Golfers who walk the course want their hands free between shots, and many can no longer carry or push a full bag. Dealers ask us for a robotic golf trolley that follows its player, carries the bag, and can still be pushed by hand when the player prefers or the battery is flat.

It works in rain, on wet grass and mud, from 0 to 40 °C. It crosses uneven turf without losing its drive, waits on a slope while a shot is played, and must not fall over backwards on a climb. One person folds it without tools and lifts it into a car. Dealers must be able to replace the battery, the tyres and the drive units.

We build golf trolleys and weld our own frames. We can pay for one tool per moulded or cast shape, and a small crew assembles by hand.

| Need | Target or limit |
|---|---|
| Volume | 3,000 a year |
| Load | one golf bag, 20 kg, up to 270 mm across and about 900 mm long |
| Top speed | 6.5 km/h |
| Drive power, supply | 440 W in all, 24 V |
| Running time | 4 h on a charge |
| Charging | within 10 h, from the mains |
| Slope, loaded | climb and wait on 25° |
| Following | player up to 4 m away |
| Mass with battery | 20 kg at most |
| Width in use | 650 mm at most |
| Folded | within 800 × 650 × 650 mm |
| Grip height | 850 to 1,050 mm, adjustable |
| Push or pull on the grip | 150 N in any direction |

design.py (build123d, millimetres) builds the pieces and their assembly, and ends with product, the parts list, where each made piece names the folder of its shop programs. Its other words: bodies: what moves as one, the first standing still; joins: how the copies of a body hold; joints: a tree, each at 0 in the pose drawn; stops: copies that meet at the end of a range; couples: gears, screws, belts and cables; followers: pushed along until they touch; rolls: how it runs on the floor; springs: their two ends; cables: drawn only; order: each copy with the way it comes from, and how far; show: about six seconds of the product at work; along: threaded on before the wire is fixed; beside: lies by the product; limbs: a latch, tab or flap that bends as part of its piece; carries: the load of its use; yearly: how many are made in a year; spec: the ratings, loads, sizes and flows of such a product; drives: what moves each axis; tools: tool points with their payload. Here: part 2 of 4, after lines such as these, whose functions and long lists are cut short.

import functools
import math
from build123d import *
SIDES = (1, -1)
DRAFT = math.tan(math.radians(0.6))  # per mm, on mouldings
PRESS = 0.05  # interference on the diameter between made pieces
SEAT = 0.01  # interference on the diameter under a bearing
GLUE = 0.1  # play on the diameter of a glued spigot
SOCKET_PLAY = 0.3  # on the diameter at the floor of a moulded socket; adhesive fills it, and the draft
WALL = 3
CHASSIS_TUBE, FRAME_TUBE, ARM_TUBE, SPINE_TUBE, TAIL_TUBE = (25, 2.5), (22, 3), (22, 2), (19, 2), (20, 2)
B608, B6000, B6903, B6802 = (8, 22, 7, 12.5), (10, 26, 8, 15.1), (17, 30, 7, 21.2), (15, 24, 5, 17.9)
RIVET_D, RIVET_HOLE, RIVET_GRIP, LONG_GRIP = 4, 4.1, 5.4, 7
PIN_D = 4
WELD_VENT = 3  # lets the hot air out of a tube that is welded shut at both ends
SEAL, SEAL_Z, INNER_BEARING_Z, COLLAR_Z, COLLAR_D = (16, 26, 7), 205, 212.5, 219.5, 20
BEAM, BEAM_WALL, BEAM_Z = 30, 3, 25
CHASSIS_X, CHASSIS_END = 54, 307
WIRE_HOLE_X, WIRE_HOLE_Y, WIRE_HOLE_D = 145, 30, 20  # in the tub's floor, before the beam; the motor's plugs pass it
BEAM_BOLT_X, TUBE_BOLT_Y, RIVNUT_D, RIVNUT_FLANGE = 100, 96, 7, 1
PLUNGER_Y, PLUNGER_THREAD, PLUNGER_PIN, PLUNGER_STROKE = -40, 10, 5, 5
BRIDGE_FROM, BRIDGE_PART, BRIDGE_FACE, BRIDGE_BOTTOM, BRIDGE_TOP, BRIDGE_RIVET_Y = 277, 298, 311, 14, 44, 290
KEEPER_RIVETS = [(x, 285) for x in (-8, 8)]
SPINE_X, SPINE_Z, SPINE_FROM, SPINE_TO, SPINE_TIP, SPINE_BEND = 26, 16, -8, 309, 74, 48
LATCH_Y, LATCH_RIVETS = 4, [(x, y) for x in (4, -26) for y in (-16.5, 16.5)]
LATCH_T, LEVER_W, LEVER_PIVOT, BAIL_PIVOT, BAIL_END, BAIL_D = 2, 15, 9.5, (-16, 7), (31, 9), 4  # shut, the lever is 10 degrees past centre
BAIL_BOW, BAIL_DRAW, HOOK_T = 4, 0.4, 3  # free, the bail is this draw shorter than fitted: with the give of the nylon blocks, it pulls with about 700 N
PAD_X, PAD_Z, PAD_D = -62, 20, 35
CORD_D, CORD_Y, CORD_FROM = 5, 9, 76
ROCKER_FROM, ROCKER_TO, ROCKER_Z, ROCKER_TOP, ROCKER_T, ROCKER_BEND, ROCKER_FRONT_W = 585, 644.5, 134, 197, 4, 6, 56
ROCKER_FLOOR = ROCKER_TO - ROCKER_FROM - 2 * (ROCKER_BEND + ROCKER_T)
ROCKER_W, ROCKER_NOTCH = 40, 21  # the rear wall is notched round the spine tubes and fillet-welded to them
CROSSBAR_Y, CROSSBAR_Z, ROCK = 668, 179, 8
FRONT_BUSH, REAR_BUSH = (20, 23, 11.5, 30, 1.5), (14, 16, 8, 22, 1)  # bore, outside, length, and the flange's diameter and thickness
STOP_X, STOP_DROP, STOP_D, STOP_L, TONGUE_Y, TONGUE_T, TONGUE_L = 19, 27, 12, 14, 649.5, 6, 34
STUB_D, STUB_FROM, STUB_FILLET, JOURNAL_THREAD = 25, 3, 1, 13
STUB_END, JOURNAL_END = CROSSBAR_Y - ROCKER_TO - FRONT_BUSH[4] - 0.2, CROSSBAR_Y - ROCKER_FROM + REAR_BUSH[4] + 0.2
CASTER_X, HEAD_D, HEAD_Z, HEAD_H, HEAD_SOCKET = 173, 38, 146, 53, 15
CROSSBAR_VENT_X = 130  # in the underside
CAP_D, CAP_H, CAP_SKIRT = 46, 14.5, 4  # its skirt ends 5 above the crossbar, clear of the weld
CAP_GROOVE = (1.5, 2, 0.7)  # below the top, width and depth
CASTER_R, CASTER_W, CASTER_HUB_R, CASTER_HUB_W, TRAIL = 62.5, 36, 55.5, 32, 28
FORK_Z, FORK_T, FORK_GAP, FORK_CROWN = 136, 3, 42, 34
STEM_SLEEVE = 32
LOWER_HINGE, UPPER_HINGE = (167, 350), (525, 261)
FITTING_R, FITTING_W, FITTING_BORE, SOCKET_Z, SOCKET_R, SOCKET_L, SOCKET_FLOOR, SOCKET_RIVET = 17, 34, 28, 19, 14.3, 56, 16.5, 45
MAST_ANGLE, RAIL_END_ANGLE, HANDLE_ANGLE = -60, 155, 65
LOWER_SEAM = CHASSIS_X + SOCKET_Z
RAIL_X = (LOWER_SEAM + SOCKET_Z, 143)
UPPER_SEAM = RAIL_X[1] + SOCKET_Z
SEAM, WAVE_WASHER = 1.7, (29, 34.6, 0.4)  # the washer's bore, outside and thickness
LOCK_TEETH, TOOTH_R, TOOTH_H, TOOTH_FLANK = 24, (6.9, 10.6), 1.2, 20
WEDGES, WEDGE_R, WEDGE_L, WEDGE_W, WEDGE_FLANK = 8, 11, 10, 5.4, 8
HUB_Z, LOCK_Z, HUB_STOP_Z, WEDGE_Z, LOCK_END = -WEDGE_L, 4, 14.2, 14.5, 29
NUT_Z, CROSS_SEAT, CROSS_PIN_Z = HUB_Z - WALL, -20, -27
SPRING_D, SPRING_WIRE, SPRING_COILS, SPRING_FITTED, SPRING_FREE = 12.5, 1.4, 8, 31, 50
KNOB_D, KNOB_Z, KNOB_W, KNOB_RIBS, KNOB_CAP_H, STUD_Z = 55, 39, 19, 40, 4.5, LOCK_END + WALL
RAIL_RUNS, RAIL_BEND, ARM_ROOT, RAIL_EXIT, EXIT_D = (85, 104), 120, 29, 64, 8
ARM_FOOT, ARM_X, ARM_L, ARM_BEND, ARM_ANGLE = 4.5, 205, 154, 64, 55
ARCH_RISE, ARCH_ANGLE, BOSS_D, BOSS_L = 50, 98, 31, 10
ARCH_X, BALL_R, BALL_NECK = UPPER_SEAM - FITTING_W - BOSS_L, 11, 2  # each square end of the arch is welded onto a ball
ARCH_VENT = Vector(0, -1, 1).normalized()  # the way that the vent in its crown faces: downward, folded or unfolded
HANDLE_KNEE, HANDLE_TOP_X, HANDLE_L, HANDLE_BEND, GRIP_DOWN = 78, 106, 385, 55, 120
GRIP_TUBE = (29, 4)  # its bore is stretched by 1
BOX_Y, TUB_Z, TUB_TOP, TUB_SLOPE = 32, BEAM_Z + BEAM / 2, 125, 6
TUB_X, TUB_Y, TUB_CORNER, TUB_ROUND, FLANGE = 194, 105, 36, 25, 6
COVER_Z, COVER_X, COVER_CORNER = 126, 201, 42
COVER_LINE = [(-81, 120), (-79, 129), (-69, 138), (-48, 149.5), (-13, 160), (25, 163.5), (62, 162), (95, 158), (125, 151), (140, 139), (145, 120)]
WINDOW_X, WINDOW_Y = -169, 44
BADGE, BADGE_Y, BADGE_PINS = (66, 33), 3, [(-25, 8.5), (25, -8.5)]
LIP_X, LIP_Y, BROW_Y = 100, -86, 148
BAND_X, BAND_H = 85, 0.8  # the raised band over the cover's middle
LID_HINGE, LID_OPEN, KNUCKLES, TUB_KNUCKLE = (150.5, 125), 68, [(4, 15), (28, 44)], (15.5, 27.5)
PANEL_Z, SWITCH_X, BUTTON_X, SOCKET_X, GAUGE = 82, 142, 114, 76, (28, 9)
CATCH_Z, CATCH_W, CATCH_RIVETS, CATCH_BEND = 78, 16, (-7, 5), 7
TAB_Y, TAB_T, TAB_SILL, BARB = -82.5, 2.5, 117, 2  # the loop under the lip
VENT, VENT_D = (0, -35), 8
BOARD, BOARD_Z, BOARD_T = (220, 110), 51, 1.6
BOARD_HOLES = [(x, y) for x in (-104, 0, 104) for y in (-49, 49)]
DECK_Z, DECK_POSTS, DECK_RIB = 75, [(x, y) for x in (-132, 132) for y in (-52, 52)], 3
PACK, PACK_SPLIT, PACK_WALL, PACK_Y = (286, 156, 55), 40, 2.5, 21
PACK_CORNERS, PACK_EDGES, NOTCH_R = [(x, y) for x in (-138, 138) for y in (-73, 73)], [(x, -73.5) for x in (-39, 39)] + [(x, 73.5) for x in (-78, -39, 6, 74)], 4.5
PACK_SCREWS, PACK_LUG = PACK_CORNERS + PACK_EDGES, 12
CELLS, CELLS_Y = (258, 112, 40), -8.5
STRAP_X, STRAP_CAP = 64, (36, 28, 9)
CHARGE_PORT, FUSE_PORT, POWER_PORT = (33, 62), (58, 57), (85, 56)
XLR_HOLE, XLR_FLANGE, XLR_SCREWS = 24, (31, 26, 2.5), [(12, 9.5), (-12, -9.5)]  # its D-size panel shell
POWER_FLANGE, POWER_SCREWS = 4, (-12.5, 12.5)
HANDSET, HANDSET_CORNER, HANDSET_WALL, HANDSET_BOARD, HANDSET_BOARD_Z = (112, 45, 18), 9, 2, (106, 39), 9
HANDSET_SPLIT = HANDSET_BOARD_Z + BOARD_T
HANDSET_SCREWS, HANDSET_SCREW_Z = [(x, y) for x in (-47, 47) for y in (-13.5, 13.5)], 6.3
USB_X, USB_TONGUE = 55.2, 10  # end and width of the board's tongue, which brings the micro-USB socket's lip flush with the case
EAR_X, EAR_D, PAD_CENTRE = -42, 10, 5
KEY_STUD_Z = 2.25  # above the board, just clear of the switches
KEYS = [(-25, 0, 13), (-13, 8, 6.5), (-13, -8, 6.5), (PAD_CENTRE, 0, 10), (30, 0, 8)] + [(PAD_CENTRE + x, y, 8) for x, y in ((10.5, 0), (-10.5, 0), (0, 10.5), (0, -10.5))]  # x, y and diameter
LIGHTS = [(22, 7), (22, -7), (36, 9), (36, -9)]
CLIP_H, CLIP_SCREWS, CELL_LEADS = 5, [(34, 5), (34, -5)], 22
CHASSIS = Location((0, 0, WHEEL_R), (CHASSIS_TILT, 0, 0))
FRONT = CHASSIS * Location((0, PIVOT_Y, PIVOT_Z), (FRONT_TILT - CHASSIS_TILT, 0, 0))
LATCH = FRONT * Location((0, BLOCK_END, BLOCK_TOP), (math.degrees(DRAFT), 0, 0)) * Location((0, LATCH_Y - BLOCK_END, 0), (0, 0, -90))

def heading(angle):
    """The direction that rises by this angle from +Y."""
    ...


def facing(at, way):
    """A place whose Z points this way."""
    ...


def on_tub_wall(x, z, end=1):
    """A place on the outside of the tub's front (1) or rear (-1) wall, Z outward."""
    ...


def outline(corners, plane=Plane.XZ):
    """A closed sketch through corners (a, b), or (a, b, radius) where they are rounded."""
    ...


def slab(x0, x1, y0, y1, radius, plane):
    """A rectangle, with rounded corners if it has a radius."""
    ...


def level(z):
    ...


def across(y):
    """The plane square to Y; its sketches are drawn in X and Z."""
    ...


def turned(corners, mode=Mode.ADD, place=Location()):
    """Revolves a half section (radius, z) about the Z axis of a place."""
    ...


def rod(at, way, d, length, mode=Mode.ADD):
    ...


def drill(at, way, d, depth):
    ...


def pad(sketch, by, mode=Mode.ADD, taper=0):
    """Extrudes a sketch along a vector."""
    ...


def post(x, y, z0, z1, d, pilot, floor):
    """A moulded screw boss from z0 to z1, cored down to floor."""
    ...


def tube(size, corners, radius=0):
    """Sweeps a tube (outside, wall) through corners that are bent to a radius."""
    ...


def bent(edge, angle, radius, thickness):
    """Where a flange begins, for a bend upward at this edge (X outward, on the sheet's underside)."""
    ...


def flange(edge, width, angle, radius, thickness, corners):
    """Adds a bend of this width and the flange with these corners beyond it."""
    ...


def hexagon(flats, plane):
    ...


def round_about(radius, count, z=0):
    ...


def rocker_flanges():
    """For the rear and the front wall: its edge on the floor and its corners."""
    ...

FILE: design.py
def rocker_notches():
    """In the plane of the rear wall; the spine tubes lie in them at the foot of their bends."""
    bend = (FRONT * Pos(0, SPINE_TO - SPINE_BEND, SPINE_Z + SPINE_BEND)).position
    up, out = bend.Z - SPINE_BEND - ROCKER_Z - ROCKER_BEND - ROCKER_T, SPINE_X + (ROCKER_NOTCH - SPINE_TUBE[0]) / 2
    with BuildSketch() as sketch:
        with Locations(*[(up, side * out) for side in SIDES]):
            Circle(ROCKER_NOTCH / 2)
    return sketch.sketch


def make_rocker_bracket():
    half, w = (ROCKER_TO - ROCKER_FROM) / 2, ROCKER_W / 2
    rear = Plane(bent(rocker_flanges()[0][0], 90, ROCKER_BEND, ROCKER_T))
    with BuildPart() as bracket:
        pad(slab(-w, w, -ROCKER_FLOOR / 2, ROCKER_FLOOR / 2, 0, Plane.XY), (0, 0, ROCKER_T))
        for edge, corners in rocker_flanges():
            flange(edge, ROCKER_W, 90, ROCKER_BEND, ROCKER_T, corners)
        pad(rear * rocker_notches(), rear.z_dir * ROCKER_T, Mode.SUBTRACT)
        for side, bush in zip(SIDES, (FRONT_BUSH, REAR_BUSH)):
            drill((0, side * half, CROSSBAR_Z - ROCKER_Z), (0, -side, 0), bush[1], ROCKER_T)
            drill((side * STOP_X, half, CROSSBAR_Z - STOP_DROP - ROCKER_Z), (0, -1, 0), 8.2, ROCKER_T)
    return bracket.part


def make_crossbar():
    half = CASTER_X - HEAD_SOCKET
    with BuildPart() as bar:
        tube(FRAME_TUBE, [(-half, 0, 0), (half, 0, 0)])
        drill((CROSSBAR_VENT_X, 0, 0), (0, 0, -1), WELD_VENT, FRAME_TUBE[0])
    return bar.part


def rocker_pin_section():
    """Thick where the casters' blows bend it most, and tapering to the rear bush."""
    front, rear, end = FRONT_BUSH[0] / 2 - 0.02, REAR_BUSH[0] / 2 - 0.02, JOURNAL_END + JOURNAL_THREAD
    return [(0, STUB_FROM), (STUB_D / 2, STUB_FROM), (STUB_D / 2, STUB_END), (front, STUB_END, STUB_FILLET), (front, STUB_END + FRONT_BUSH[2] + 3), (rear, JOURNAL_END - REAR_BUSH[2] - 3),
            (rear, JOURNAL_END - 0.4), (rear - 0.4, JOURNAL_END), (3.1, JOURNAL_END), (3.1, JOURNAL_END + 2), (4, JOURNAL_END + 2), (4, end - 0.8), (3.2, end), (0.8, end), (0, end - 1.4)]


def make_rocker_pin():
    """Z points rearward from the crossbar's axis."""
    with BuildPart() as pin:
        turned(rocker_pin_section())
        drill((-STUB_D, 0, 0), (1, 0, 0), FRAME_TUBE[0], 2 * STUB_D)  # notched to sit on the crossbar, and welded all round
    return pin.part


def tongue_outline():
    """Hangs from the rocker pin, and meets a stop sleeve at each end of the rock."""
    rock = math.radians(ROCK)
    half = STOP_X * math.cos(rock) - STOP_DROP * math.sin(rock) - STOP_D / 2
    with BuildSketch() as sketch:
        Circle(STUB_D / 2 + 4.5)
        with Locations((0, -TONGUE_L / 2)):
            RectangleRounded(2 * half, TONGUE_L, 2)
        Circle(STUB_D / 2 + 0.2, mode=Mode.SUBTRACT)
    return sketch.sketch


def make_stop_tongue():
    with BuildPart() as tongue:
        pad(tongue_outline(), (0, 0, TONGUE_T))
    return tongue.part


def make_caster_head():
    seat, r, upper = (B608[1] - SEAT) / 2, HEAD_D / 2, B608[2] + STEM_SLEEVE
    high, low, root = HEAD_H - CAP_GROOVE[0], HEAD_H - CAP_GROOVE[0] - CAP_GROOVE[1], r - CAP_GROOVE[2]
    with BuildPart() as head:
        turned([(seat + 0.5, 0), (r - 0.5, 0), (r, 0.5), (r, low), (root, low), (root, high), (r, high), (r, HEAD_H - 0.5), (r - 0.5, HEAD_H), (seat + 0.5, HEAD_H),
                (seat + 0.5, upper + B608[2] + 1.5), (seat, upper + B608[2] + 1), (seat, upper), (9, upper), (9, B608[2]), (seat, B608[2]), (seat, 0.5)])
        drill((HEAD_SOCKET, 0, CROSSBAR_Z - HEAD_Z), (1, 0, 0), FRAME_TUBE[0] + 0.5, 10)
    return head.part


def make_caster_cap():
    """Its bead snaps into the head's groove."""
    r, bore, (below, width, depth) = CAP_D / 2, HEAD_D / 2, CAP_GROOVE
    bead = [(bore, -below - width), (bore - depth + 0.1, -below - 0.6), (bore - depth + 0.1, -below - 0.1), (bore, -below)]
    with BuildPart() as cap:
        turned([(0, CAP_H), (r - 0.7, CAP_H, 17.5), (r - 0.3, -CAP_SKIRT), (bore + 0.3, -CAP_SKIRT), *bead, (bore, 0), (bore - 0.6, 0), (bore - 0.8, CAP_H - 2.8, 11.3), (0, CAP_H - 2.8)])
    return cap.part


def make_swivel_collar():
    """Shields the lower stem bearing and carries its inner ring."""
    high = HEAD_Z - FORK_Z
    with BuildPart() as collar:
        turned([(4.1, 0), (20, 0), (20, high - 4), (18, high - 2), (6, high - 2), (6, high), (4.1, high)])
    return collar.part


def fork_legs():
    """For each leg: its edge on the crown, its corners and its axle hole. The fork is drawn crown down."""
    reach, w = FORK_Z - 2 * FORK_T - CASTER_R, FORK_CROWN / 2
    return [(Rot(0, 0, turn) * Pos(FORK_GAP / 2 - FORK_T, 0, 0),
             [(0, -side * w), (8, -side * (w + 3)), (reach + 11, -side * (TRAIL + 13), 10), (reach + 11, -side * (TRAIL - 8), 9), (8, side * w), (0, side * w)], (reach, -side * TRAIL))
            for turn, side in ((0, 1), (180, -1))]


def fork_crown():
    x, w = FORK_GAP / 2 - FORK_T, FORK_CROWN / 2
    return [(x, -w), (x, w), (9, w + 9, 14), (-9, w + 9, 14), (-x, w), (-x, -w)]


def make_fork():
    with BuildPart() as fork:
        pad(outline(fork_crown(), Plane.XY), (0, 0, FORK_T))
        drill((0, 0, 0), (0, 0, 1), 8.2, FORK_T)
        for edge, corners, axle in fork_legs():
            flange(edge, FORK_CROWN, 90, FORK_T, FORK_T, corners)
            leg = Plane(bent(edge, 90, FORK_T, FORK_T))
            drill(leg.from_local_coords(axle), leg.z_dir, 8.4, FORK_T)
    return fork.part


def make_caster_hub(stock=0):
    """The axle clamps both bearings against its shoulders. stock: what the moulding carries in its bored seats."""
    half, seat = CASTER_HUB_W / 2, B608[1] / 2 - PRESS  # nylon takes twice the interference
    floor = half - B608[2]
    bore = [(seat - stock + 0.1, half), (seat - stock, floor)] if stock else [(seat + 0.4, half), (seat, half - 0.4), (seat, floor)]
    side = [(CASTER_HUB_R - 0.3, half), (CASTER_HUB_R - 2.7, half), (CASTER_HUB_R - 3, 1.5, 1), (14, 1.5, 1), (13.7, half), *bore, (10, floor)]
    with BuildPart() as hub:
        turned([(CASTER_HUB_R, 0), *side, (9.9, 0), *[(c[0], -c[1], *c[2:]) for c in reversed(side)]])
        rib = outline([(-0.8, -12), (0.8, -12), (1, 0), (0.8, 12), (-0.8, 12), (-1, 0)], Plane.YZ.offset(12.5))
        for turn in round_about(0, 6):
            pad(turn * rib, Plane(turn).x_dir * (CASTER_HUB_R - 14))
    return hub.part


def make_caster_tyre():
    half = CASTER_HUB_W / 2
    side = [(CASTER_R - 0.3, CASTER_W / 2, 3), (CASTER_HUB_R - 2.2, CASTER_W / 2), (CASTER_HUB_R - 2.2, half), (CASTER_HUB_R - 0.3, half)]
    with BuildPart() as tyre:
        turned([(CASTER_R, 0), *side, (CASTER_HUB_R, 0), *[(c[0], -c[1], *c[2:]) for c in reversed(side)]])
    return tyre.part


def make_latch_base():
    ears = LEVER_W / 2 - 1.35
    with BuildPart() as base:
        pad(slab(-35, 18, -22, 22, 7, Plane.XY), (0, 0, LATCH_T))
        for side in SIDES:
            pad(outline([(-5, 0), (5, 0), (4.5, LEVER_PIVOT + 4.5, 4.2), (-4.5, LEVER_PIVOT + 4.5, 4.2)], across(side * ears)), (0, -side * 1.5, 0))
            pad(slab(-18, -4, side * 16.5 - 2, side * 16.5 + 2, 1.9, Plane.XY), (0, 0, LATCH_T), Mode.SUBTRACT)
            rod((0, side * (LEVER_W / 2 + 0.1), LEVER_PIVOT), (0, side, 0), 4.8, 0.6)
        rod((0, -LEVER_W / 2 - 0.1, LEVER_PIVOT), (0, 1, 0), 3, LEVER_W + 0.2)
        for x, y in LATCH_RIVETS:
            drill((x, y, 0), (0, 0, 1), RIVET_HOLE, LATCH_T)
    return base.part


def make_latch_lever():
    top, w = LEVER_PIVOT + 6.6, LEVER_W / 2
    with BuildPart() as lever:
        pad(outline([(6.6, top, 6), (6.6, LATCH_T + 1, 6), (BAIL_PIVOT[0] - 5, LATCH_T + 1, 4), (-38, top - 3), (-38, top)], across(-w)), (0, LEVER_W, 0))
        pad(slab(-40, 10, 1.2 - w, w - 1.2, 0, level(top - 1.2)), (0, 0, -20), Mode.SUBTRACT)
        pad(slab(0, 10, 1.2 - w, w - 1.2, 0, level(top)), (0, 0, -2), Mode.SUBTRACT)
        pad(outline([(-37, top), (-37, top - 1.2), (-43, top - 1.2), (-48, PAD_Z - 1.2), (PAD_X - 8, PAD_Z - 1.2), (PAD_X - 8, PAD_Z), (-47.5, PAD_Z), (-42.5, top)], across(-w)), (0, LEVER_W, 0))
        drill((0, -w, LEVER_PIVOT), (0, 1, 0), 3.04, LEVER_W)
        drill((BAIL_PIVOT[0], -w, BAIL_PIVOT[1]), (0, 1, 0), BAIL_D, LEVER_W)
        drill((PAD_X, 0, PAD_Z), (0, 0, -1), 2.4, 2)
    return lever.part


def make_latch_bail():
    """Spring wire, drawn as fitted; the draw grows by 0.16 while the lever passes its centre, which takes 25 N at the pad."""
    (x, z), (end, high), w = BAIL_PIVOT, BAIL_END, LEVER_W / 2 + 3.5
    leg = [(x - 1.5, z), (x + 4, z), ((x + end) / 2, (z + high) / 2 + BAIL_BOW), (end - 7, high), (end, high)]
    with BuildPart() as bail:
        with BuildLine():
            FilletPolyline(*[(a, -w, b) for a, b in leg], *[(a, w, b) for a, b in reversed(leg)], radius=4)
        with BuildSketch(Plane((x - 1.5, -w, z), z_dir=(1, 0, 0))):
            Circle(BAIL_D / 2)
        sweep()
        for side in SIDES:
            rod((x, side * w, z), (0, -side, 0), BAIL_D - 0.04, 4.7)
    return bail.part


def make_latch_keeper():
    """Drawn in the chassis' axes; its hook opens to the rear, round the bail."""
    _, y, z = (CHASSIS.inverse() * LATCH * Pos(BAIL_END[0], 0, BAIL_END[1])).position
    r, floor = BAIL_D / 2 + 0.01, BRIDGE_TOP
    with BuildPart() as keeper:
        pad(slab(-14, 14, KEEPER_RIVETS[0][1] - 6, y + r + HOOK_T, 3, level(floor)), (0, 0, LATCH_T))
        hook = [(y + r + HOOK_T, floor + 1), (y + r + HOOK_T, z + r + HOOK_T, 4), (y - 1, z + r + HOOK_T), (y - 1, z + r + 0.9), (y + r, z + r + 0.9, 1.4),
                (y + r, z - r - 0.3), (y - 13, z - r - 0.3), (y - 16, floor + 1)]
        pad(outline(hook, Plane.YZ.offset(-5)), (10, 0, 0))
        for x, at in KEEPER_RIVETS:
            drill((x, at, floor), (0, 0, 1), RIVET_HOLE, LATCH_T)
    return keeper.part


def make_latch_pad():
    r = PAD_D / 2
    with BuildPart() as thumb:
        turned([(0, 7.5), (r - 6, 7.2, 6), (r - 0.2, 5, 3), (r, 0), (r - 2, 0), (r - 2.2, 3.6, 1.5), (r - 6.3, 5.2), (2.7, 5.4), (2.6, 0), (0.92, 0), (0.86, 5.9), (0, 5.9)])
    return thumb.part


# ---------------------------------------------------------------- folding joints


def fitting_body(z0, z1, middle):
    """A barrel from z0 to z1, and the socket for a frame tube."""
    r, socket = FRAME_TUBE[0] / 2, facing((0, 0, middle), (1, 0, 0))
    turned([(0, z0), (FITTING_R - 0.2, z0, 0.8), (FITTING_R, middle), (FITTING_R - 0.2, z1, 0.8), (0, z1)])
    turned([(0, 0), (SOCKET_R, 0), (SOCKET_R - 0.2, SOCKET_L, 1), (0, SOCKET_L)], place=socket * Rot(0, 0, 45))
    with BuildPart(mode=Mode.PRIVATE) as bore:  # its floor follows the barrel
        turned([(0, 8), (r + SOCKET_PLAY / 2 - 0.08, 8), (r + 0.53, SOCKET_L - 0.6), (r + 1.1, SOCKET_L), (0, SOCKET_L)], place=socket * Rot(0, 0, 45))
        drill((0, 0, z0), (0, 0, 1), 2 * SOCKET_FLOOR, z1 - z0)
    add(bore.part, mode=Mode.SUBTRACT)


def face_teeth(root, way, turn):
    """The ring of locking teeth that stands on the face at root; they seat on their flanks."""
    def section(r):
        half = lambda rise: r * math.tan(math.pi / LOCK_TEETH / 2) + (TOOTH_H / 2 - rise) * math.tan(math.radians(TOOTH_FLANK)) - 0.005
        return outline([(side * half(rise), root + way * rise) for side, rise in ((-1, -0.1), (1, -0.1), (1, TOOTH_H - 0.15), (-1, TOOTH_H - 0.15))], Plane.YZ.offset(r))
    with BuildPart() as tooth:
        loft([section(TOOTH_R[0]), section(TOOTH_R[1] - 0.1)], ruled=True)
    with PolarLocations(0, LOCK_TEETH, turn):
        add(tooth.part)


def wedges(z, mode=Mode.ADD, play=0):
    """The dogs in a fitting's bore, which narrow from z outward; or the slots that seat on their flanks, clear of tip and end."""
    slot = mode == Mode.SUBTRACT

    def section(rise):
        half = WEDGE_W / 2 - rise * math.tan(math.radians(WEDGE_FLANK)) + play / 2
        return slab(WEDGE_R + (-0.2 if slot else rise * DRAFT), FITTING_BORE / 2 + 1, -half, half, 0, level(z + rise))
    with BuildPart() as wedge:
        loft([section(0), section(WEDGE_L + (0.5 if slot else -0.2))])
    with PolarLocations(0, WEDGES):
        add(wedge.part, mode=mode)


def make_fixed_fitting(holes=True):
    """The inner half of every joint: the lock hub is wedged in its outer end, and the cross member pinned in its inner end."""
    bore = FITTING_BORE / 2
    with BuildPart() as fitting:
        fitting_body(-FITTING_W, 0, -SOCKET_Z)
        turned([(0, 0), (bore + 0.4, 0), (bore + 0.1, -0.5), (bore, HUB_Z), (4.2, HUB_Z), (4.2, NUT_Z), (6, NUT_Z), (6, CROSS_SEAT), (9.4, CROSS_SEAT), (9.5, NUT_Z), (bore - 0.05, NUT_Z),
                (bore + 0.2, -FITTING_W), (0, -FITTING_W)], Mode.SUBTRACT)
        loft([hexagon(12.9, level(NUT_Z)), hexagon(13.05, level(CROSS_SEAT))], mode=Mode.SUBTRACT)
        wedges(HUB_Z)
        with BuildPart(mode=Mode.PRIVATE) as rib:  # six ribs centre the cross tube, and brace the nut's boss
            loft([slab(SPINE_TUBE[0] / 2 + gap, bore + 1, -w, w, 0, level(z)) for gap, w, z in ((0.24, 0.85, 1 - FITTING_W), (0.1, 1, CROSS_SEAT))])
            loft([slab(8.5, bore + 1, -w, w, 0, level(z)) for w, z in ((1, CROSS_SEAT), (1.08, NUT_Z + 0.1))])
        with PolarLocations(0, 6):
            add(rib.part)
        if holes:
            drill((SOCKET_RIVET, 0, -40), (0, 0, 1), RIVET_HOLE, 40)
            drill((0, 20, CROSS_PIN_Z), (0, -1, 0), PIN_D, 40)
    return fitting.part


def hub_stop(z):
    """The lock hub's stop in plan; the swing fitting's lug runs between its two ends."""
    r, half = FITTING_BORE / 2 - 0.1, WEDGE_W / 2
    with BuildSketch() as sketch:
        Circle(r)
        Circle(WEDGE_R - 0.1, mode=Mode.SUBTRACT)
        add(slab(half, r + 1, -r, r, 0, Plane.XY), mode=Mode.INTERSECT)
    return level(z) * sketch.sketch


def make_lock_hub():
    """Steel teeth and stop of the fixed half; the swing fitting turns on its rim."""
    r, bore = FITTING_BORE / 2 - 0.1, SPRING_D / 2 + 0.4
    with BuildPart() as hub:
        turned([(bore, HUB_Z), (r, HUB_Z), (r, LOCK_Z), (bore, LOCK_Z)], place=Rot(0, 0, 202.5))
        wedges(HUB_Z, Mode.SUBTRACT, -PRESS)
        pad(hub_stop(LOCK_Z), (0, 0, HUB_STOP_Z - LOCK_Z))
        face_teeth(LOCK_Z, 1, 180 / LOCK_TEETH)
    return hub.part


def make_swing_fitting(holes=True):
    bore = FITTING_BORE / 2
    with BuildPart() as fitting:
        fitting_body(SEAM, FITTING_W, SOCKET_Z)
        turned([(0, SEAM), (bore + 0.4, SEAM), (bore + 0.11, SEAM + 0.4), (bore, WEDGE_Z), (bore + (FITTING_W - WEDGE_Z) * DRAFT, FITTING_W), (0, FITTING_W)], Mode.SUBTRACT)
        wedges(WEDGE_Z)
        lug = [(z, (WEDGE_Z - z) * DRAFT) for z in (LOCK_Z + 0.3, WEDGE_Z)]  # the dog opposite the socket runs on as the stop lug
        loft([slab(-bore - 1, -WEDGE_R - ease, ease - WEDGE_W / 2, WEDGE_W / 2 - ease, 0, level(z)) for z, ease in lug])
        if holes:
            drill((SOCKET_RIVET, 0, 0), (0, 0, 1), RIVET_HOLE, 40)
    return fitting.part


def make_lock_ring():
    """The knob drives it into the hub's teeth, and onto the swing fitting's dogs against the washer in the seam: neither has any play left."""
    root, r, bore, seat = LOCK_Z + TOOTH_H, FITTING_BORE / 2 - 0.1, SPRING_D / 2 + 0.4, HUB_Z + SPRING_FITTED
    with BuildPart() as ring:
        turned([(bore, root), (TOOTH_R[1], root), (TOOTH_R[1], WEDGE_Z), (r, WEDGE_Z), (r, LOCK_END), (4.2, LOCK_END), (4.2, seat), (bore, seat)], place=Rot(0, 0, 22.5))
        wedges(WEDGE_Z, Mode.SUBTRACT, 0.01)
        face_teeth(root, -1, 0)
    return ring.part


def make_release_spring():
    with BuildPart() as spring:
        tube((SPRING_D, SPRING_WIRE), [(0, 0, 0), (0, 0, SPRING_FITTED)])
    return spring.part


def make_knob():
    """It holds the head of the hinge bolt, which is its stud."""
    r, middle, top, well = KNOB_D / 2 - 0.5, KNOB_Z + KNOB_W / 2, KNOB_Z + KNOB_W - KNOB_CAP_H, FITTING_W + 3.5
    with BuildPart() as rib:
        turned([(0, -4.6), (0.7, -4), (1, 0), (0.7, 4), (0, 4.6)])
    with BuildPart() as knob:
        turned([(4.2, LOCK_END), (10.3, LOCK_END, 0.8), (10.5, FITTING_W + 1), (13.4, FITTING_W + 1), (13.6, KNOB_Z), (r - 0.2, KNOB_Z, 8.5), (r, middle), (r - 0.8, top),
                (r - 3.1, top), (r - 3.3, KNOB_Z + 2.6, 6), (10.4, KNOB_Z + 2.6), (10.3, well), (4.2, well)])
        loft([hexagon(12.95, level(STUD_Z)), hexagon(13.2, level(well))], mode=Mode.SUBTRACT)
        with Locations(*round_about(r - 0.5, KNOB_RIBS, middle)):
            add(rib.part)
    return knob.part


def make_knob_cap():
    """Its sleeve shuts the bolt's head in."""
    r, head = KNOB_D / 2 - 1.3, STUD_Z + 5.5 - (KNOB_Z + KNOB_W - KNOB_CAP_H)
    with BuildPart() as cap:
        turned([(0, KNOB_CAP_H), (r - 6, KNOB_CAP_H, 6), (r - 1.6, 3, 3), (r - 0.05, 0.9), (r, 0), (r - 2.3 - GLUE / 2, 0), (r - 2.35 - GLUE / 2, -2.5), (r - 4, -2.5), (r - 4.2, 1, 1), (r - 7, 2.1), (6.3, 2.2), (6, head), (4.7, head), (4.4, 2.2), (0, 2.2)])
    return cap.part


def make_hinge_tube():
    half = LOWER_SEAM + CROSS_SEAT
    with BuildPart() as cross:
        tube(SPINE_TUBE, [(0, 0, -half), (0, 0, half)])
        for side in SIDES:
            drill((0, 20, side * (LOWER_SEAM + CROSS_PIN_Z)), (0, -1, 0), PIN_D, 40)
    return cross.part


# ---------------------------------------------------------------- upper frame and handle


def rail_line(side):
    low, high = Vector(side * RAIL_X[0], *LOWER_HINGE), Vector(side * RAIL_X[1], *UPPER_HINGE)
    return [low + heading(0) * SOCKET_FLOOR, low + heading(0) * RAIL_RUNS[0], high + heading(RAIL_END_ANGLE) * RAIL_RUNS[1], high + heading(RAIL_END_ANGLE) * SOCKET_FLOOR]


def arm_root(side):
    """Where the arm meets the rail's axis, and the rail's direction there."""
    _, knee, onward, _ = rail_line(side)
    way = (onward - knee).normalized()
    return knee + way * ARM_ROOT, way


def arm_line(side):
    root, _ = arm_root(side)
    corner = Vector(side * ARM_X, root.Y, root.Z)
    return [root + Vector(side * ARM_FOOT, 0, 0), corner, corner + heading(ARM_ANGLE) * ARM_L]


def rail_holes(side):
    """Place on the axis, direction and size: four for rivets, and the way in and out for the sensor lead."""
    start, _, _, end = rail_line(side)
    rivets = [start + heading(0) * (SOCKET_RIVET - SOCKET_FLOOR), end + heading(RAIL_END_ANGLE) * (SOCKET_RIVET - SOCKET_FLOOR)]
    return [(at, Vector(way, 0, 0), RIVET_HOLE) for at in rivets for way in SIDES] + [(arm_root(side)[0], Vector(side, 0, 0), 11), (start + heading(0) * (RAIL_EXIT - SOCKET_FLOOR), Vector(-side, 0, 0), EXIT_D)]


def rail(side):
    with BuildPart() as member:
        tube(FRAME_TUBE, rail_line(side), RAIL_BEND)
        for at, way, d in rail_holes(side):
            drill(at, way, d, 16)
    return member.part


def make_rail_right():
    return rail(1)


def make_rail_left():
    return rail(-1)


def sensor_arm(side):
    root, way = arm_root(side)
    with BuildPart() as arm:
        tube(ARM_TUBE, arm_line(side), ARM_BEND)
        drill(root - way * 30, way, FRAME_TUBE[0], 60)  # notched to sit on the rail
    return arm.part


def make_sensor_arm_right():
    return sensor_arm(1)


def make_sensor_arm_left():
    return sensor_arm(-1)


def make_sensor_head():
    r = (ARM_TUBE[0] - 2 * ARM_TUBE[1] - GLUE) / 2
    with BuildPart() as head:
        turned([(7.13, 4), (11, 4, 1.5), (11.1, 0), (r, 0), (r, -3), (r - 0.3, -9), (5.5, -9), (5.5, -7), (7.03, -7)])
    return head.part


def arch_curve():
    """Its radius and half its angle, for a bore that seats on both balls."""
    half, short = ARCH_X - BALL_NECK, math.sqrt(BALL_R**2 - (SPINE_TUBE[0] / 2 - SPINE_TUBE[1]) ** 2)
    radius = (half**2 + ARCH_RISE**2 - short**2) / (2 * ARCH_RISE)
    return radius, math.degrees(math.atan2(half, radius - ARCH_RISE) - math.atan(short / radius))


def make_arch():
    radius, reach = arch_curve()
    with BuildPart() as arch:
        with BuildLine():
            path = CenterArc((0, ARCH_RISE - radius), radius, 90 - reach, 2 * reach)
        with BuildSketch(Plane(origin=path @ 0, z_dir=path % 0)):
            Circle(SPINE_TUBE[0] / 2)
            Circle(SPINE_TUBE[0] / 2 - SPINE_TUBE[1], mode=Mode.SUBTRACT)
        sweep()
        drill((0, ARCH_RISE, 0), ARCH_VENT, WELD_VENT, SPINE_TUBE[0])
    return arch.part


def make_arch_boss():
    r, back = SPINE_TUBE[0] / 2, -FITTING_W - BOSS_L
    with BuildPart() as boss:
        turned([(0, back), (BOSS_D / 2, back), (BOSS_D / 2, back + 2.5), (12.5, back + 2.5), (12.5, back + 2.8 + CORD_D), (BOSS_D / 2, back + 2.8 + CORD_D), (BOSS_D / 2, -FITTING_W),
                (r, -FITTING_W), (r, CROSS_SEAT - 1), (r - 0.7, CROSS_SEAT - 0.3), (5, CROSS_SEAT - 0.3), (5, back + 3), (0, back + 1.18)])
        with BuildSketch(Plane.XZ):
            with BuildLine():
                ball = RadiusArc((0, back - BALL_NECK - BALL_R), (BALL_R, back - BALL_NECK), -BALL_R)
                Polyline(ball @ 1, (BALL_R, back), (0, back), ball @ 0)
            make_face()
        revolve()
        drill((0, 20, CROSS_PIN_Z), (0, -1, 0), PIN_D, 40)
    return boss.part


def handle_line():
    x = UPPER_SEAM + SOCKET_Z
    half = [(x, SOCKET_FLOOR, 0), (x, HANDLE_KNEE, 0), (HANDLE_TOP_X, HANDLE_L, 0)]
    return half + [(-a, b, c) for a, b, c in reversed(half)]


def make_handle():
    with BuildPart() as handle:
        tube(FRAME_TUBE, handle_line(), HANDLE_BEND)
        for side in SIDES:
            drill((side * (UPPER_SEAM + SOCKET_Z + 20), SOCKET_RIVET, 0), (-side, 0, 0), RIVET_HOLE, 40)
    return handle.part


def grip_line():
    _, knee, top, *_ = map(Vector, handle_line())
    half = [top + (knee - top).normalized() * GRIP_DOWN, top]
    return half + [Vector(-p.X, p.Y, 0) for p in reversed(half)]


def make_grip():
    with BuildPart() as grip:
        tube(GRIP_TUBE, grip_line(), HANDLE_BEND)
    return grip.part


# ---------------------------------------------------------------- housing


def tub_plan(grow, z):
    return slab(-TUB_X - grow, TUB_X + grow, BOX_Y - TUB_Y - grow, BOX_Y + TUB_Y + grow, TUB_CORNER + grow, level(z))


def tub_body(inset):
    with BuildPart() as body:
        loft([tub_plan(-inset - (TUB_TOP - z) * math.tan(math.radians(TUB_SLOPE)), z) for z in (TUB_Z + inset, TUB_TOP)])
        fillet(body.faces().sort_by(Axis.Z)[0].edges(), TUB_ROUND - inset)
    return body.part


def knuckle(start, stop, z):
    """One eye of the cover's hinge, on a web at this height."""
    y = LID_HINGE[0]
    rod((start, *LID_HINGE), (1, 0, 0), 9, stop - start)
    pad(slab(start, stop, y - 8.5, y, 0, level(z)), (0, 0, WALL))


def panel_openings():
    """Cut-outs in the tub's front wall: rocker switch, button, gauge and two GX12 sockets. They run level, so that a slide forms them."""
    _, y, z = (on_tub_wall(0, PANEL_Z) * Pos(0, 0, -WALL / 2)).position
    with BuildPart() as openings:
        with BuildSketch(across(y)):
            with Locations((SWITCH_X, z)):
                Rectangle(28.4, 22)
            with Locations((BUTTON_X, z), (SOCKET_X, z), (-SOCKET_X, z)):
                Circle(6.15)
            with Locations((0, z)):
                RectangleRounded(GAUGE[0], GAUGE[1] + 0.25, 1)
        extrude(amount=4, both=True)
    return openings.part


def catch_rivets():
    return [Plane(on_tub_wall(0, CATCH_Z + rise, -1)) for rise in CATCH_RIVETS]

def make_tub(holes=True):
    floor = TUB_Z + WALL
    with BuildPart() as tub:
        add(tub_body(0))
        pad(tub_plan(FLANGE, TUB_TOP - 1), (0, 0, -2.5))
        pad(tub_plan(1, TUB_TOP), (0, 0, -2))  # the seal lies round this step
        for side in SIDES:
            knuckle(*sorted(side * x for x in TUB_KNUCKLE), TUB_TOP - 4)
        add(tub_body(WALL), mode=Mode.SUBTRACT)
        turned([(0, TUB_Z + 1), (2.2, TUB_Z + 1), (2, BEAM_Z + CHASSIS_TUBE[0] / 2), (0, BEAM_Z + CHASSIS_TUBE[0] / 2)], place=Pos(0, BOX_Y + 10))  # the stub of the sprue
        for x, y in BOARD_HOLES:
            post(x, BOX_Y + y, floor - 0.5, BOARD_Z, 6.4, 2.3, floor - 1)
        for x, y in DECK_POSTS:
            post(x, PACK_Y + y, floor - 0.5, DECK_Z, 7, 2.9, floor)
        for side in SIDES:
            foot, seat = BEAM_Z + CHASSIS_TUBE[0] / 2 + RIVNUT_FLANGE, TUB_Z + RIVNUT_FLANGE  # it stands on four rivet nuts
            turned([(0, TUB_Z), (5.2, TUB_Z), (5, foot), (0, foot)], place=Pos(side * CHASSIS_X, TUBE_BOLT_Y))
            turned([(0, floor), (8.7, floor), (8.2, seat + WALL), (0, seat + WALL)], place=Pos(side * BEAM_BOLT_X, 0))
            turned([(0, TUB_Z), (5.8, TUB_Z), (5.6, seat), (0, seat)], Mode.SUBTRACT, Pos(side * BEAM_BOLT_X, 0))
        for x, y, d in [(*VENT, VENT_D)] + [(side * x, y, d) for side in SIDES for x, y, d in ((BEAM_BOLT_X, 0, 6), (CHASSIS_X, TUBE_BOLT_Y, 6), (WIRE_HOLE_X, WIRE_HOLE_Y, WIRE_HOLE_D))]:
            turned([(0, TUB_Z - 3), (d / 2, TUB_Z - 3), (d / 2 + 0.09, floor + 1), (0, floor + 1)], Mode.SUBTRACT, Pos(x, y))
        add(panel_openings(), mode=Mode.SUBTRACT)
        drill((-50, *LID_HINGE), (1, 0, 0), PIN_D + 0.2, 100)
        if holes:
            for place in catch_rivets():
                drill(place.origin, -place.z_dir, RIVET_HOLE, 4)
    return tub.part


def make_housing_seal():
    """Soft EPDM foam, 3 thick; the cover squeezes it to 2 with about 40 N in all."""
    with BuildPart() as seal:
        pad(tub_plan(FLANGE, 0), (0, 0, 3))
        pad(tub_plan(1.2, 0), (0, 0, 3), Mode.SUBTRACT)
    return seal.part


def cover_line(inset):
    """The cover's line from rear to front, this far under its skin."""
    points = [Vector(0, y, z) for y, z in COVER_LINE]
    ways = [Vector(0, 0, 1)] + [(c - b).normalized() + (b - a).normalized() for a, b, c in zip(points, points[1:], points[2:])] + [Vector(0, 0, -1)]
    return [p + Vector(0, way.Z, -way.Y).normalized() * inset for p, way in zip(points, ways)]


@functools.cache
def dome(inset=0):
    """The cover's body: its line runs across the trolley, and shrinks into the rounded ends."""
    line, corner, straight, foot = cover_line(inset), COVER_CORNER - inset, COVER_X - COVER_CORNER, COVER_LINE[0][1]
    half = line[-1].Y - BOX_Y
    rows = [(straight * part, 0, 1 - 0.05 * part**2) for part in (0, 0.24, 0.46, 0.64, 0.79, 0.91)]
    rows += [(straight + corner * math.sin(a), corner * (1 - math.cos(a)), 0.95 * math.cos(a) ** 0.8) for a in map(math.radians, (0, 14, 27, 39, 50, 60, 70, 79, 88))]
    sections = []
    for x, back, high in [(-x, *rest) for x, *rest in rows[:0:-1]] + rows:
        points = [Vector(x, BOX_Y + (p.Y - BOX_Y) * (1 - back / half), foot + (p.Z - foot) * high) for p in line]
        steps = [0.0]
        for a, b in zip(line, line[1:]):
            steps.append(steps[-1] + (b - a).length)
        sections.append(Wire([Edge.make_spline(points, parameters=steps), Edge.make_line(points[-1], points[0])]))
    return Solid.make_loft(sections)


def window_prism():
    """Parts the dark corner from the cover, on a bevel that the corner rests on."""
    with BuildPart() as prism:
        loft([slab(-260, WINDOW_X + grow, WINDOW_Y - grow, 200, 24 + grow, level(z)) for grow, z in ((-2, COVER_Z - 10), (2, COVER_Z + 55))])
    return prism.part


def badge_recess():
    """The shallow seat for the maker's badge, with its two blind pin holes."""
    w, h = BADGE[0] / 2, BADGE[1] / 2
    with BuildPart() as recess:
        pad(slab(-w, w, BADGE_Y - h, BADGE_Y + h, 4, level(150)), (0, 0, 30))
        add(dome(), mode=Mode.SUBTRACT)
        for x, y in BADGE_PINS:
            skin = dome(-BAND_H).find_intersection_points(Axis((x, BADGE_Y + y, 200), (0, 0, -1)))[0][0]
            rod((x, BADGE_Y + y, skin.Z - 1.5), (0, 0, 1), 3.5, 5)
    return recess.part


def tab_window():
    """The opening in the cover's loop that the catch's barb enters."""
    return slab(-CATCH_W / 2 - 1, CATCH_W / 2 + 1, TAB_SILL, TAB_SILL + 6, 0, across(TAB_Y + TAB_T))


def cover_band():
    with BuildPart() as band:
        add(dome(-BAND_H))
        pad(outline([(-BAND_X - 1, 110), (BAND_X + 1, 110), (BAND_X - 1, 170), (1 - BAND_X, 170)], across(-100)), (0, 260, 0), Mode.INTERSECT)
    return band.part


def cover_outside():
    """The cover as a solid lump, with band, lip, brow, loop and hinge eyes."""
    with BuildPart() as lump:
        add(dome())
        add(cover_band())
        split(bisect_by=level(COVER_Z))
        pad(outline([(-LIP_X - 8, -78), (-LIP_X, LIP_Y, 8), (LIP_X, LIP_Y, 8), (LIP_X + 8, -78)], level(COVER_Z)), (0, 0, WALL))
        pad(slab(-CATCH_W + 2, CATCH_W - 2, TAB_Y, TAB_Y + TAB_T, 0, level(COVER_Z)), (0, 0, TAB_SILL - 4.5 - COVER_Z), taper=0.6)
        pad(tab_window(), (0, -TAB_T, 0), Mode.SUBTRACT)
        for side in SIDES:
            for span in KNUCKLES:
                knuckle(*sorted(side * x for x in span), COVER_Z)
            brow = [(KNUCKLES[-1][1], 141), (KNUCKLES[-1][1], BROW_Y), (LIP_X - 6, BROW_Y, 8), (LIP_X + 8, 141)]
            pad(outline([(side * x, *rest) for x, *rest in brow], level(COVER_Z)), (0, 0, WALL))
        drill((-50, *LID_HINGE), (1, 0, 0), PIN_D - PRESS, 100)
        add(window_prism(), mode=Mode.SUBTRACT)
        add(badge_recess(), mode=Mode.SUBTRACT)
    return lump.part


def make_cover():
    with BuildPart() as cover:
        add(cover_outside())
        add(dome(WALL), mode=Mode.SUBTRACT)
    return cover.part


def make_radio_window():
    with BuildPart() as window:
        add(dome())
        add(window_prism(), mode=Mode.INTERSECT)
        split(bisect_by=level(COVER_Z))
        add(dome(WALL), mode=Mode.SUBTRACT)
    return window.part


def catch_side():
    """The cover's catch from the side: foot on the tub's rear wall, springy arm, a barb with a lead-in, and a finger tab under the lip."""
    low, high = (on_tub_wall(0, CATCH_Z + rise, -1).position for rise in (-13, 15))
    arm, top = TAB_Y - 0.1, TAB_SILL + 5
    return [(low.Y, low.Z), (high.Y, high.Z), (arm, high.Z, 1), (arm, TAB_SILL), (arm + BARB, TAB_SILL), (arm + BARB, TAB_SILL + 0.6), (arm - 1.2, top), (arm - 10, top), (arm - 10, top - 2.6),
            (arm - 2, top - 2.6, 1.5), (arm - 2, high.Z - WALL, 3), (high.Y - 2.1, high.Z - WALL, 1), (low.Y - 2.4, low.Z)]


def make_cover_catch(holes=True):
    with BuildPart() as catch:
        for side in SIDES:
            pad(outline(catch_side(), Plane.YZ), (side * CATCH_W / 2, 0, 0), taper=0.6)
        if holes:
            for place in catch_rivets():
                drill(place.origin - place.z_dir, place.z_dir, RIVET_HOLE, 5)
    return catch.part


def box_body(x, y, radius, z0, z1, inset=0):
    """A drafted block whose floor is at z0 and whose rim, x by y, is at z1; with inset, the room in a tray with such walls."""
    way, lean = math.copysign(1, z1 - z0), abs(z1 - z0) * 1.7 * DRAFT
    plan = lambda inset, z: slab(inset - x / 2, x / 2 - inset, inset - y / 2, y / 2 - inset, radius - inset, level(z))
    with BuildPart() as body:
        loft([plan(lean + inset, z0 + way * inset), plan(inset, z1)])
    return body.part


def open_box(x, y, radius, z0, z1, wall):
    add(box_body(x, y, radius, z0, z1))
    add(box_body(x, y, radius, z0, z1, wall), mode=Mode.SUBTRACT)


def make_deck():
    """The battery stands on its ribs, above the controller."""
    with BuildPart() as deck:
        open_box(PACK[0] + 7, PACK[1] + 7, 11, 0, 16, WALL)
        for side in SIDES:
            for y in (-45, 0, 45):
                pad(slab(side * 6, side * (PACK[0] / 2 - 4), y - 1, y + 1, 0, level(WALL)), (0, 0, DECK_RIB))
        for x, y in DECK_POSTS:
            drill((x, y, 0), (0, 0, 1), 3.8, WALL)
        for x in range(-90, 91, 30):  # lets the controller's warmth spread under the cover
            for y in (-22, 22):
                pad(slab(x - 8, x + 8, y - 14, y + 14, 4, Plane.XY), (0, 0, WALL), Mode.SUBTRACT)
    return deck.part


def make_controller_board():
    with BuildPart() as board:
        pad(slab(-BOARD[0] / 2, BOARD[0] / 2, -BOARD[1] / 2, BOARD[1] / 2, 0, Plane.XY), (0, 0, BOARD_T))
        for x, y in BOARD_HOLES:
            drill((x, y, 0), (0, 0, 1), 3.2, BOARD_T)
    return board.part


def screw_notches(radius, z0, z1):
    """Cuts a notch from each of the battery's screws to its side or corner, narrowing from z0 to z1."""
    for x, y in PACK_SCREWS:
        def plan(r, z):
            far_x = math.copysign(20, x) if (x, y) in PACK_CORNERS else math.copysign(r, x)
            return slab(*sorted((x - math.copysign(r, x), x + far_x)), *sorted((y - math.copysign(r, y), y + math.copysign(20, y))), r - 0.5, level(z))
        loft([plan(radius + abs(z1 - z0) * DRAFT, z0), plan(radius, z1)], mode=Mode.SUBTRACT)


def pack_half(face, lug, notch):
    """Tray or lid, from its outer face to the split; the screws go through lugs of this thickness, at the floors of the notches."""
    with BuildPart() as room:
        add(box_body(*PACK[:2], 8, face, PACK_SPLIT, PACK_WALL))
        screw_notches(notch + 2, face, PACK_SPLIT)
    with BuildPart() as half:
        add(box_body(*PACK[:2], 8, face, PACK_SPLIT))
        add(room.part, mode=Mode.SUBTRACT)
        screw_notches(notch, face, PACK_SPLIT + math.copysign(lug, face - PACK_SPLIT))
    return half.part


def make_battery_tray():
    long, wide, _ = CELLS
    with BuildPart() as tray:
        add(pack_half(0, PACK_LUG, NOTCH_R - 2))
        for x, y in PACK_SCREWS:
            turned([(0, PACK_SPLIT - PACK_LUG), (1.35, PACK_SPLIT - PACK_LUG), (1.48, PACK_SPLIT), (0, PACK_SPLIT)], Mode.SUBTRACT, Pos(x, y))
        for side in SIDES:  # kerbs that locate the cells
            for x in (-115, 55):
                pad(slab(x, x + 60, CELLS_Y + side * (wide / 2 + 0.3), CELLS_Y + side * (wide / 2 + 2), 0, level(PACK_WALL)), (0, 0, 3))
            pad(slab(side * (long / 2 + 0.3), side * (long / 2 + 2), CELLS_Y - 45, CELLS_Y + 45, 0, level(PACK_WALL)), (0, 0, 3))
    return tray.part


def make_battery_lid():
    top, (port_x, port_y) = PACK[2], POWER_PORT
    with BuildPart() as lid:
        add(pack_half(top, PACK_WALL, NOTCH_R))
        for x, y in PACK_SCREWS:
            drill((x, y, PACK_SPLIT), (0, 0, 1), 3.8, PACK_WALL)
        holes = [(side * STRAP_X, 0, 5.5) for side in SIDES] + [(*CHARGE_PORT, XLR_HOLE), (*FUSE_PORT, 12.2)]
        holes += [(CHARGE_PORT[0] + x, CHARGE_PORT[1] + y, 3.4) for x, y in XLR_SCREWS] + [(port_x + x, port_y, 3.4) for x in POWER_SCREWS]
        for x, y, d in holes:
            drill((x, y, top), (0, 0, -1), d, PACK_WALL)
        pad(slab(port_x - 8, port_x + 8, port_y - 4.2, port_y + 4.2, 1, level(top)), (0, 0, -PACK_WALL), Mode.SUBTRACT)
    return lid.part


# ---------------------------------------------------------------- handset


def usb_notch():
    """For the micro-USB socket."""
    return slab(-4.5, 4.5, HANDSET_SPLIT, HANDSET_SPLIT + 3.2, 0, Plane.YZ.offset(HANDSET[0] / 2 - 4))


def make_handset_top():
    top = HANDSET[2]
    with BuildPart() as case:
        open_box(*HANDSET[:2], HANDSET_CORNER, top, HANDSET_SPLIT, HANDSET_WALL)
        fillet(case.faces().sort_by(Axis.Z)[-1].edges(), 2.5)
        for x, y in HANDSET_SCREWS:
            post(x, y, top - 1, HANDSET_SPLIT, 4.6, 1.8, top - 1.6)
        for x, y, d in KEYS + [(x, y, 2) for x, y in LIGHTS] + [(EAR_X, 0, EAR_D)]:
            drill((x, y, top), (0, 0, -1), d + 0.4, HANDSET_WALL)
        pad(usb_notch(), (5, 0, 0), Mode.SUBTRACT)
    return case.part


def make_handset_bottom():
    with BuildPart() as case:
        open_box(*HANDSET[:2], HANDSET_CORNER, 0, HANDSET_SPLIT, HANDSET_WALL)
        fillet(case.faces().sort_by(Axis.Z)[0].edges(), 2.5)
        for x, y in HANDSET_SCREWS:  # screw wells, which also carry the board
            turned([(0, 1), (4, 1), (3.8, HANDSET_BOARD_Z), (0, HANDSET_BOARD_Z)], place=Pos(x, y))
            turned([(0, 0), (2.5, 0), (2.35, HANDSET_SCREW_Z), (1.25, HANDSET_SCREW_Z), (1.25, HANDSET_BOARD_Z), (0, HANDSET_BOARD_Z)], Mode.SUBTRACT, Pos(x, y))
        for x, y in CLIP_SCREWS:
            drill((x, y, 0), (0, 0, 1), 3.4, HANDSET_WALL)
        pad(slab(HANDSET_BOARD[0] / 2, HANDSET[0] / 2, -USB_TONGUE / 2 - 0.4, USB_TONGUE / 2 + 0.4, 0, level(HANDSET_BOARD_Z)), (0, 0, BOARD_T), Mode.SUBTRACT)
    return case.part


def make_keypad():
    """Translucent silicone: its skirt stands on the board, and a stud under each key reaches a switch."""
    top = HANDSET[2] - HANDSET_WALL
    plan = lambda inset, z: slab(inset - 34, 41 - inset, inset - 18.5, 18.5 - inset, 3 - inset, level(z))
    with BuildPart() as keypad:
        loft([plan(0, HANDSET_SPLIT), plan(0.1, top)])
        loft([plan(1.2, HANDSET_SPLIT), plan(1.3, top - 0.8)], mode=Mode.SUBTRACT)
        for x, y, d in KEYS:
            turned([(0, HANDSET_SPLIT + KEY_STUD_Z), (1.4, HANDSET_SPLIT + KEY_STUD_Z), (1.5, top - 0.4), (d / 2, top - 0.4), (d / 2 - 0.1, top + 3.2, 0.8), (0, top + 3.2)], place=Pos(x, y))
        for x, y in LIGHTS:
            rod((x, y, top), (0, 0, 1), 2, HANDSET_WALL)
    return keypad.part


def make_handset_board():
    w, h = HANDSET_BOARD[0] / 2, HANDSET_BOARD[1] / 2
    with BuildPart() as board:
        half = [(USB_X, USB_TONGUE / 2, 0.5), (w, USB_TONGUE / 2, 1), (w, h, HANDSET_CORNER - 3), (-w, h, HANDSET_CORNER - 3)]
        pad(outline(half + [(x, -y, r) for x, y, r in reversed(half)], Plane.XY), (0, 0, BOARD_T))
        for x, y in HANDSET_SCREWS:
            drill((x, y, 0), (0, 0, 1), 2.4, BOARD_T)
    return board.part


# ---------------------------------------------------------------- bought parts


def make_screw(standard, d, length):
    head, high, key = {("ISO4762", 6): (10, 6, 5), ("ISO4762", 8): (13, 8, 6), ("ISO7380", 5): (9.5, 2.75, 3), ("ISO7045", 3): (5.6, 2.4, 0),
                       ("TAPPING", 2.2): (4.2, 1.8, 0), ("TAPPING", 2.9): (5.5, 2.4, 0), ("TAPPING", 3.5): (6.6, 2.9, 0), ("ISO4017", 8): (13, 5.3, 0)}[standard, d]
    r = d / 2
    tip = [(0, -length), (0.3, -length), (r, 0.8 * d - length)] if standard == "TAPPING" else [(0, -length), (r - 0.12 * d, -length), (r, 0.12 * d - length)]
    crown = {"ISO4762": [(head / 2, high - 0.1 * d), (head / 2 - 0.1 * d, high)], "ISO7380": [(head / 2, 0.4), (0.38 * head, 0.68 * high), (0.2 * head, high)]}.get(standard, [(head / 2, 0.5 * high), (0.3 * head, high)])
    with BuildPart() as screw:
        turned([*tip, (r, 0), (head / 2, 0), *crown, (0, high)])
        if standard == "ISO4017":
            pad(hexagon(head + 0.001, Plane.XY), (0, 0, high))
        elif key:
            pad(hexagon(key, level(high)), (0, 0, -0.55 * high), Mode.SUBTRACT)
        else:
            with Locations((0, 0, high)):
                Box(d, 0.7, high, mode=Mode.SUBTRACT)
                Box(0.7, d, high, mode=Mode.SUBTRACT)
    return screw.part


def make_nut(d, flats, high, lock=0):
    with BuildPart() as nut:
        pad(hexagon(flats, Plane.XY), (0, 0, high))
        if lock:
            turned([(0, high), (0.47 * flats, high), (0.4 * flats, lock), (0, lock)])
        drill((0, 0, 0), (0, 0, 1), d, 2 * high)
    return nut.part


def make_sleeve(bore, outside, length):
    with BuildPart() as sleeve:
        turned([(bore / 2, 0), (outside / 2, 0), (outside / 2, length), (bore / 2, length)])
    return sleeve.part


def make_inner_ring(size):
    return make_sleeve(size[0], size[3], size[2])


def make_outer_ring(size):
    _, outside, width, inner = size
    with BuildPart() as ring:
        turned([(inner / 2 + 0.05, 0.3), (outside / 2 - 2, 0.3), (outside / 2 - 2, 0), (outside / 2, 0, 0.3), (outside / 2, width, 0.3), (outside / 2 - 2, width), (outside / 2 - 2, width - 0.3), (inner / 2 + 0.05, width - 0.3)])
    return ring.part


def make_pin(d, length, bore=0):
    with BuildPart() as pin:
        turned([(bore / 2, 0), (0.4 * d, 0), (d / 2, 0.1 * d), (d / 2, length - 0.1 * d), (0.4 * d, length), (bore / 2, length)])
    return pin.part


def make_rivet(grip):
    r, back = RIVET_D / 2, -grip
    with BuildPart() as rivet:
        turned([(0, 0.5), (1.2, 0.5), (1.2, 1.7), (2.7, 1.4), (4.2, 0.6), (4.2, 0), (r, 0), (r, back), (2.9, back - 0.5), (2.9, back - 1.6), (r, back - 3.6), (0, back - 4)])
    return rivet.part


def make_rivet_nut():
    r = RIVNUT_D / 2
    with BuildPart() as nut:
        turned([(2.7, RIVNUT_FLANGE), (5, RIVNUT_FLANGE), (5, 0), (r, 0), (r, -3.2), (4.3, -3.7), (4.3, -4.4), (r, -4.8), (r, -10), (2.5, -10), (2.5, -4), (2.7, -4)])
    return nut.part


def tube_plug(size, head, high, rounding):
    """Its four ribs grip the tube's bore; the tube ends at z = 0."""
    r = size[0] / 2 - size[1]
    with BuildPart() as plug:
        turned([(0, high), (head / 2, high, rounding), (head / 2, 0), (r - 1.2, 0), (r - 1.2, -11), (r - 2.4, -11), (r - 2.4, 0), (0, 0)])
        for z in (-2.5, -5, -7.5, -10):
            turned([(r - 1.3, z), (r - 0.4, z), (r + 0.02, z + 0.4), (r + 0.02, z + 0.9), (r - 1.3, z + 0.9)])
    return plug.part


def make_tail_plug():
    """Its collar is the tail's stop."""
    return tube_plug(TAIL_TUBE, 24, 3, 1)


def make_spine_plug():
    return tube_plug(SPINE_TUBE, 22, 6, 4.5)


def make_wave_washer():
    """Three waves, at its working height."""
    (bore, outside, thickness), turns = WAVE_WASHER, [math.radians(10 * k) for k in range(36)]
    wave = lambda r: Edge.make_spline([(r * math.cos(a), r * math.sin(a), (SEAM - thickness) / 2 * (1 + math.cos(3 * a))) for a in turns], periodic=True)
    with BuildPart() as washer:
        pad(Face.make_surface_from_curves(wave(bore / 2), wave(outside / 2)), (0, 0, thickness))
    return washer.part


def make_membrane():
    with BuildPart() as membrane:
        rod((0, 0, 0), (0, 0, 1), 2 * VENT_D, 0.3)
    return membrane.part


def make_shaft_seal():
    lip, r, width = SEAL[0] / 2, SEAL[1] / 2, SEAL[2]
    with BuildPart() as seal:
        turned([(lip + 1.5, 0), (r - 0.4, 0), (r, 0.7), (r, width - 0.7), (r - 0.4, width), (r - 1.3, width), (r - 1.4, 2), (lip + 2.1, 2), (lip + 2.5, 6.6), (lip + 1.6, 6.6), (lip - 0.05, 5), (lip + 1.4, 2)])
    return seal.part


def make_plunger_body():
    r, bore = PLUNGER_THREAD / 2, PLUNGER_PIN / 2 + 0.04
    with BuildPart() as body:
        turned([(bore, 10), (r - 0.7, 10), (r, 9.3), (r, 0), (6.5, 0), (6.5, -8), (bore, -8)])
        pad(hexagon(14, Plane.XY), (0, 0, -4))
        drill((0, 0, 0), (0, 0, -1), 2 * bore, 4)
    return body.part


def make_plunger_pin():
    r, tip = PLUNGER_PIN / 2, 10 + PLUNGER_STROKE
    with BuildPart() as pin:
        turned([(0, tip), (r - 0.5, tip), (r, tip - 0.5), (r, -8), (7.5, -8), (7.5, -11), (10.5, -14), (10.5, -18, 2), (0, -18)])
    return pin.part


def make_flanged_bush(size):
    bore, outside, length, flange_d, high = size
    with BuildPart() as bush:
        turned([(bore / 2 + 0.03, high - length), (outside / 2 + 0.02, high - length), (outside / 2 + 0.02, 0), (flange_d / 2, 0), (flange_d / 2, high), (bore / 2 + 0.03, high, high - 0.2)])
    return bush.part


def make_grommet(hole, bore, panel):
    r = hole / 2
    with BuildPart() as grommet:
        turned([(bore / 2, 1.5), (r + 1.5, 1.5, 1), (r + 1.5, 0), (r, 0), (r, -panel), (r + 1, -panel), (r, -panel - 1.5), (bore / 2, -panel - 1.5)])
    return grommet.part


def make_transducer():
    with BuildPart() as transducer:
        turned([(0, 2.6), (6, 2.6), (6, 3), (7, 3), (7, -7), (0, -7)])
        for side in SIDES:
            rod((side * 2.5, 0, -7), (0, 0, -1), 0.8, 5)
    return transducer.part


def make_buckle(prongs):
    """One half of a cord buckle; the cord passes through the eye at the origin."""
    with BuildPart() as buckle:
        pad(outline([(-6, -10, 4), (10, -15, 3), (22 if prongs else 34, -15, 3), (22 if prongs else 34, 15, 3), (10, 15, 3), (-6, 10, 4)], level(-4.5)), (0, 0, 9))
        drill((0, -20, 0), (0, 1, 0), CORD_D + 0.6, 40)
        if prongs:
            for y in (-9, 0, 9):
                pad(slab(21, 40, y - 2.2, y + 2.2, 1.5, level(-2.5)), (0, 0, 5))
        else:
            pad(slab(12, 35, -12.5, 12.5, 0, level(-2.8)), (0, 0, 5.6), Mode.SUBTRACT)
    return buckle.part


def make_rocker_switch():
    with BuildPart() as switch:
        pad(slab(-15.5, 15.5, -12.5, 12.5, 1.5, Plane.XY), (0, 0, 2.2))
        pad(slab(-14.23, 14.23, -10.9, 10.9, 0, Plane.XY), (0, 0, -17))
        pad(outline([(-12.5, 2), (12.5, 2), (12.5, 6), (0, 3.6), (-12.5, 3)], across(-9.5)), (0, 19, 0))
        for y in (-5.5, 5.5):
            pad(slab(9.6, 10.4, y - 3.15, y + 3.15, 0, level(-17)), (0, 0, -9))
    return switch.part


def panel_part(d, head, high, depth, recess=0):
    """A round part that a nut holds in a panel; its two tags point to -Z."""
    r = d / 2
    with BuildPart() as part:
        turned([(0, high), (r, high, 0.5), (r, 1.5), (head / 2, 1.5, 0.5), (head / 2, 0), (r, 0), (r, -depth), (0, -depth)])
        for side in SIDES:
            rod((side * 2.7, 0, -depth), (0, 0, -1), 1.2, 3)
        if recess:
            drill((0, 0, high), (0, 0, -1), d - 2.4, recess)
    return part.part


def make_button():
    return panel_part(12, 16, 3, 9)


def make_sensor_socket():
    return panel_part(12, 15, 7, 7, 5)
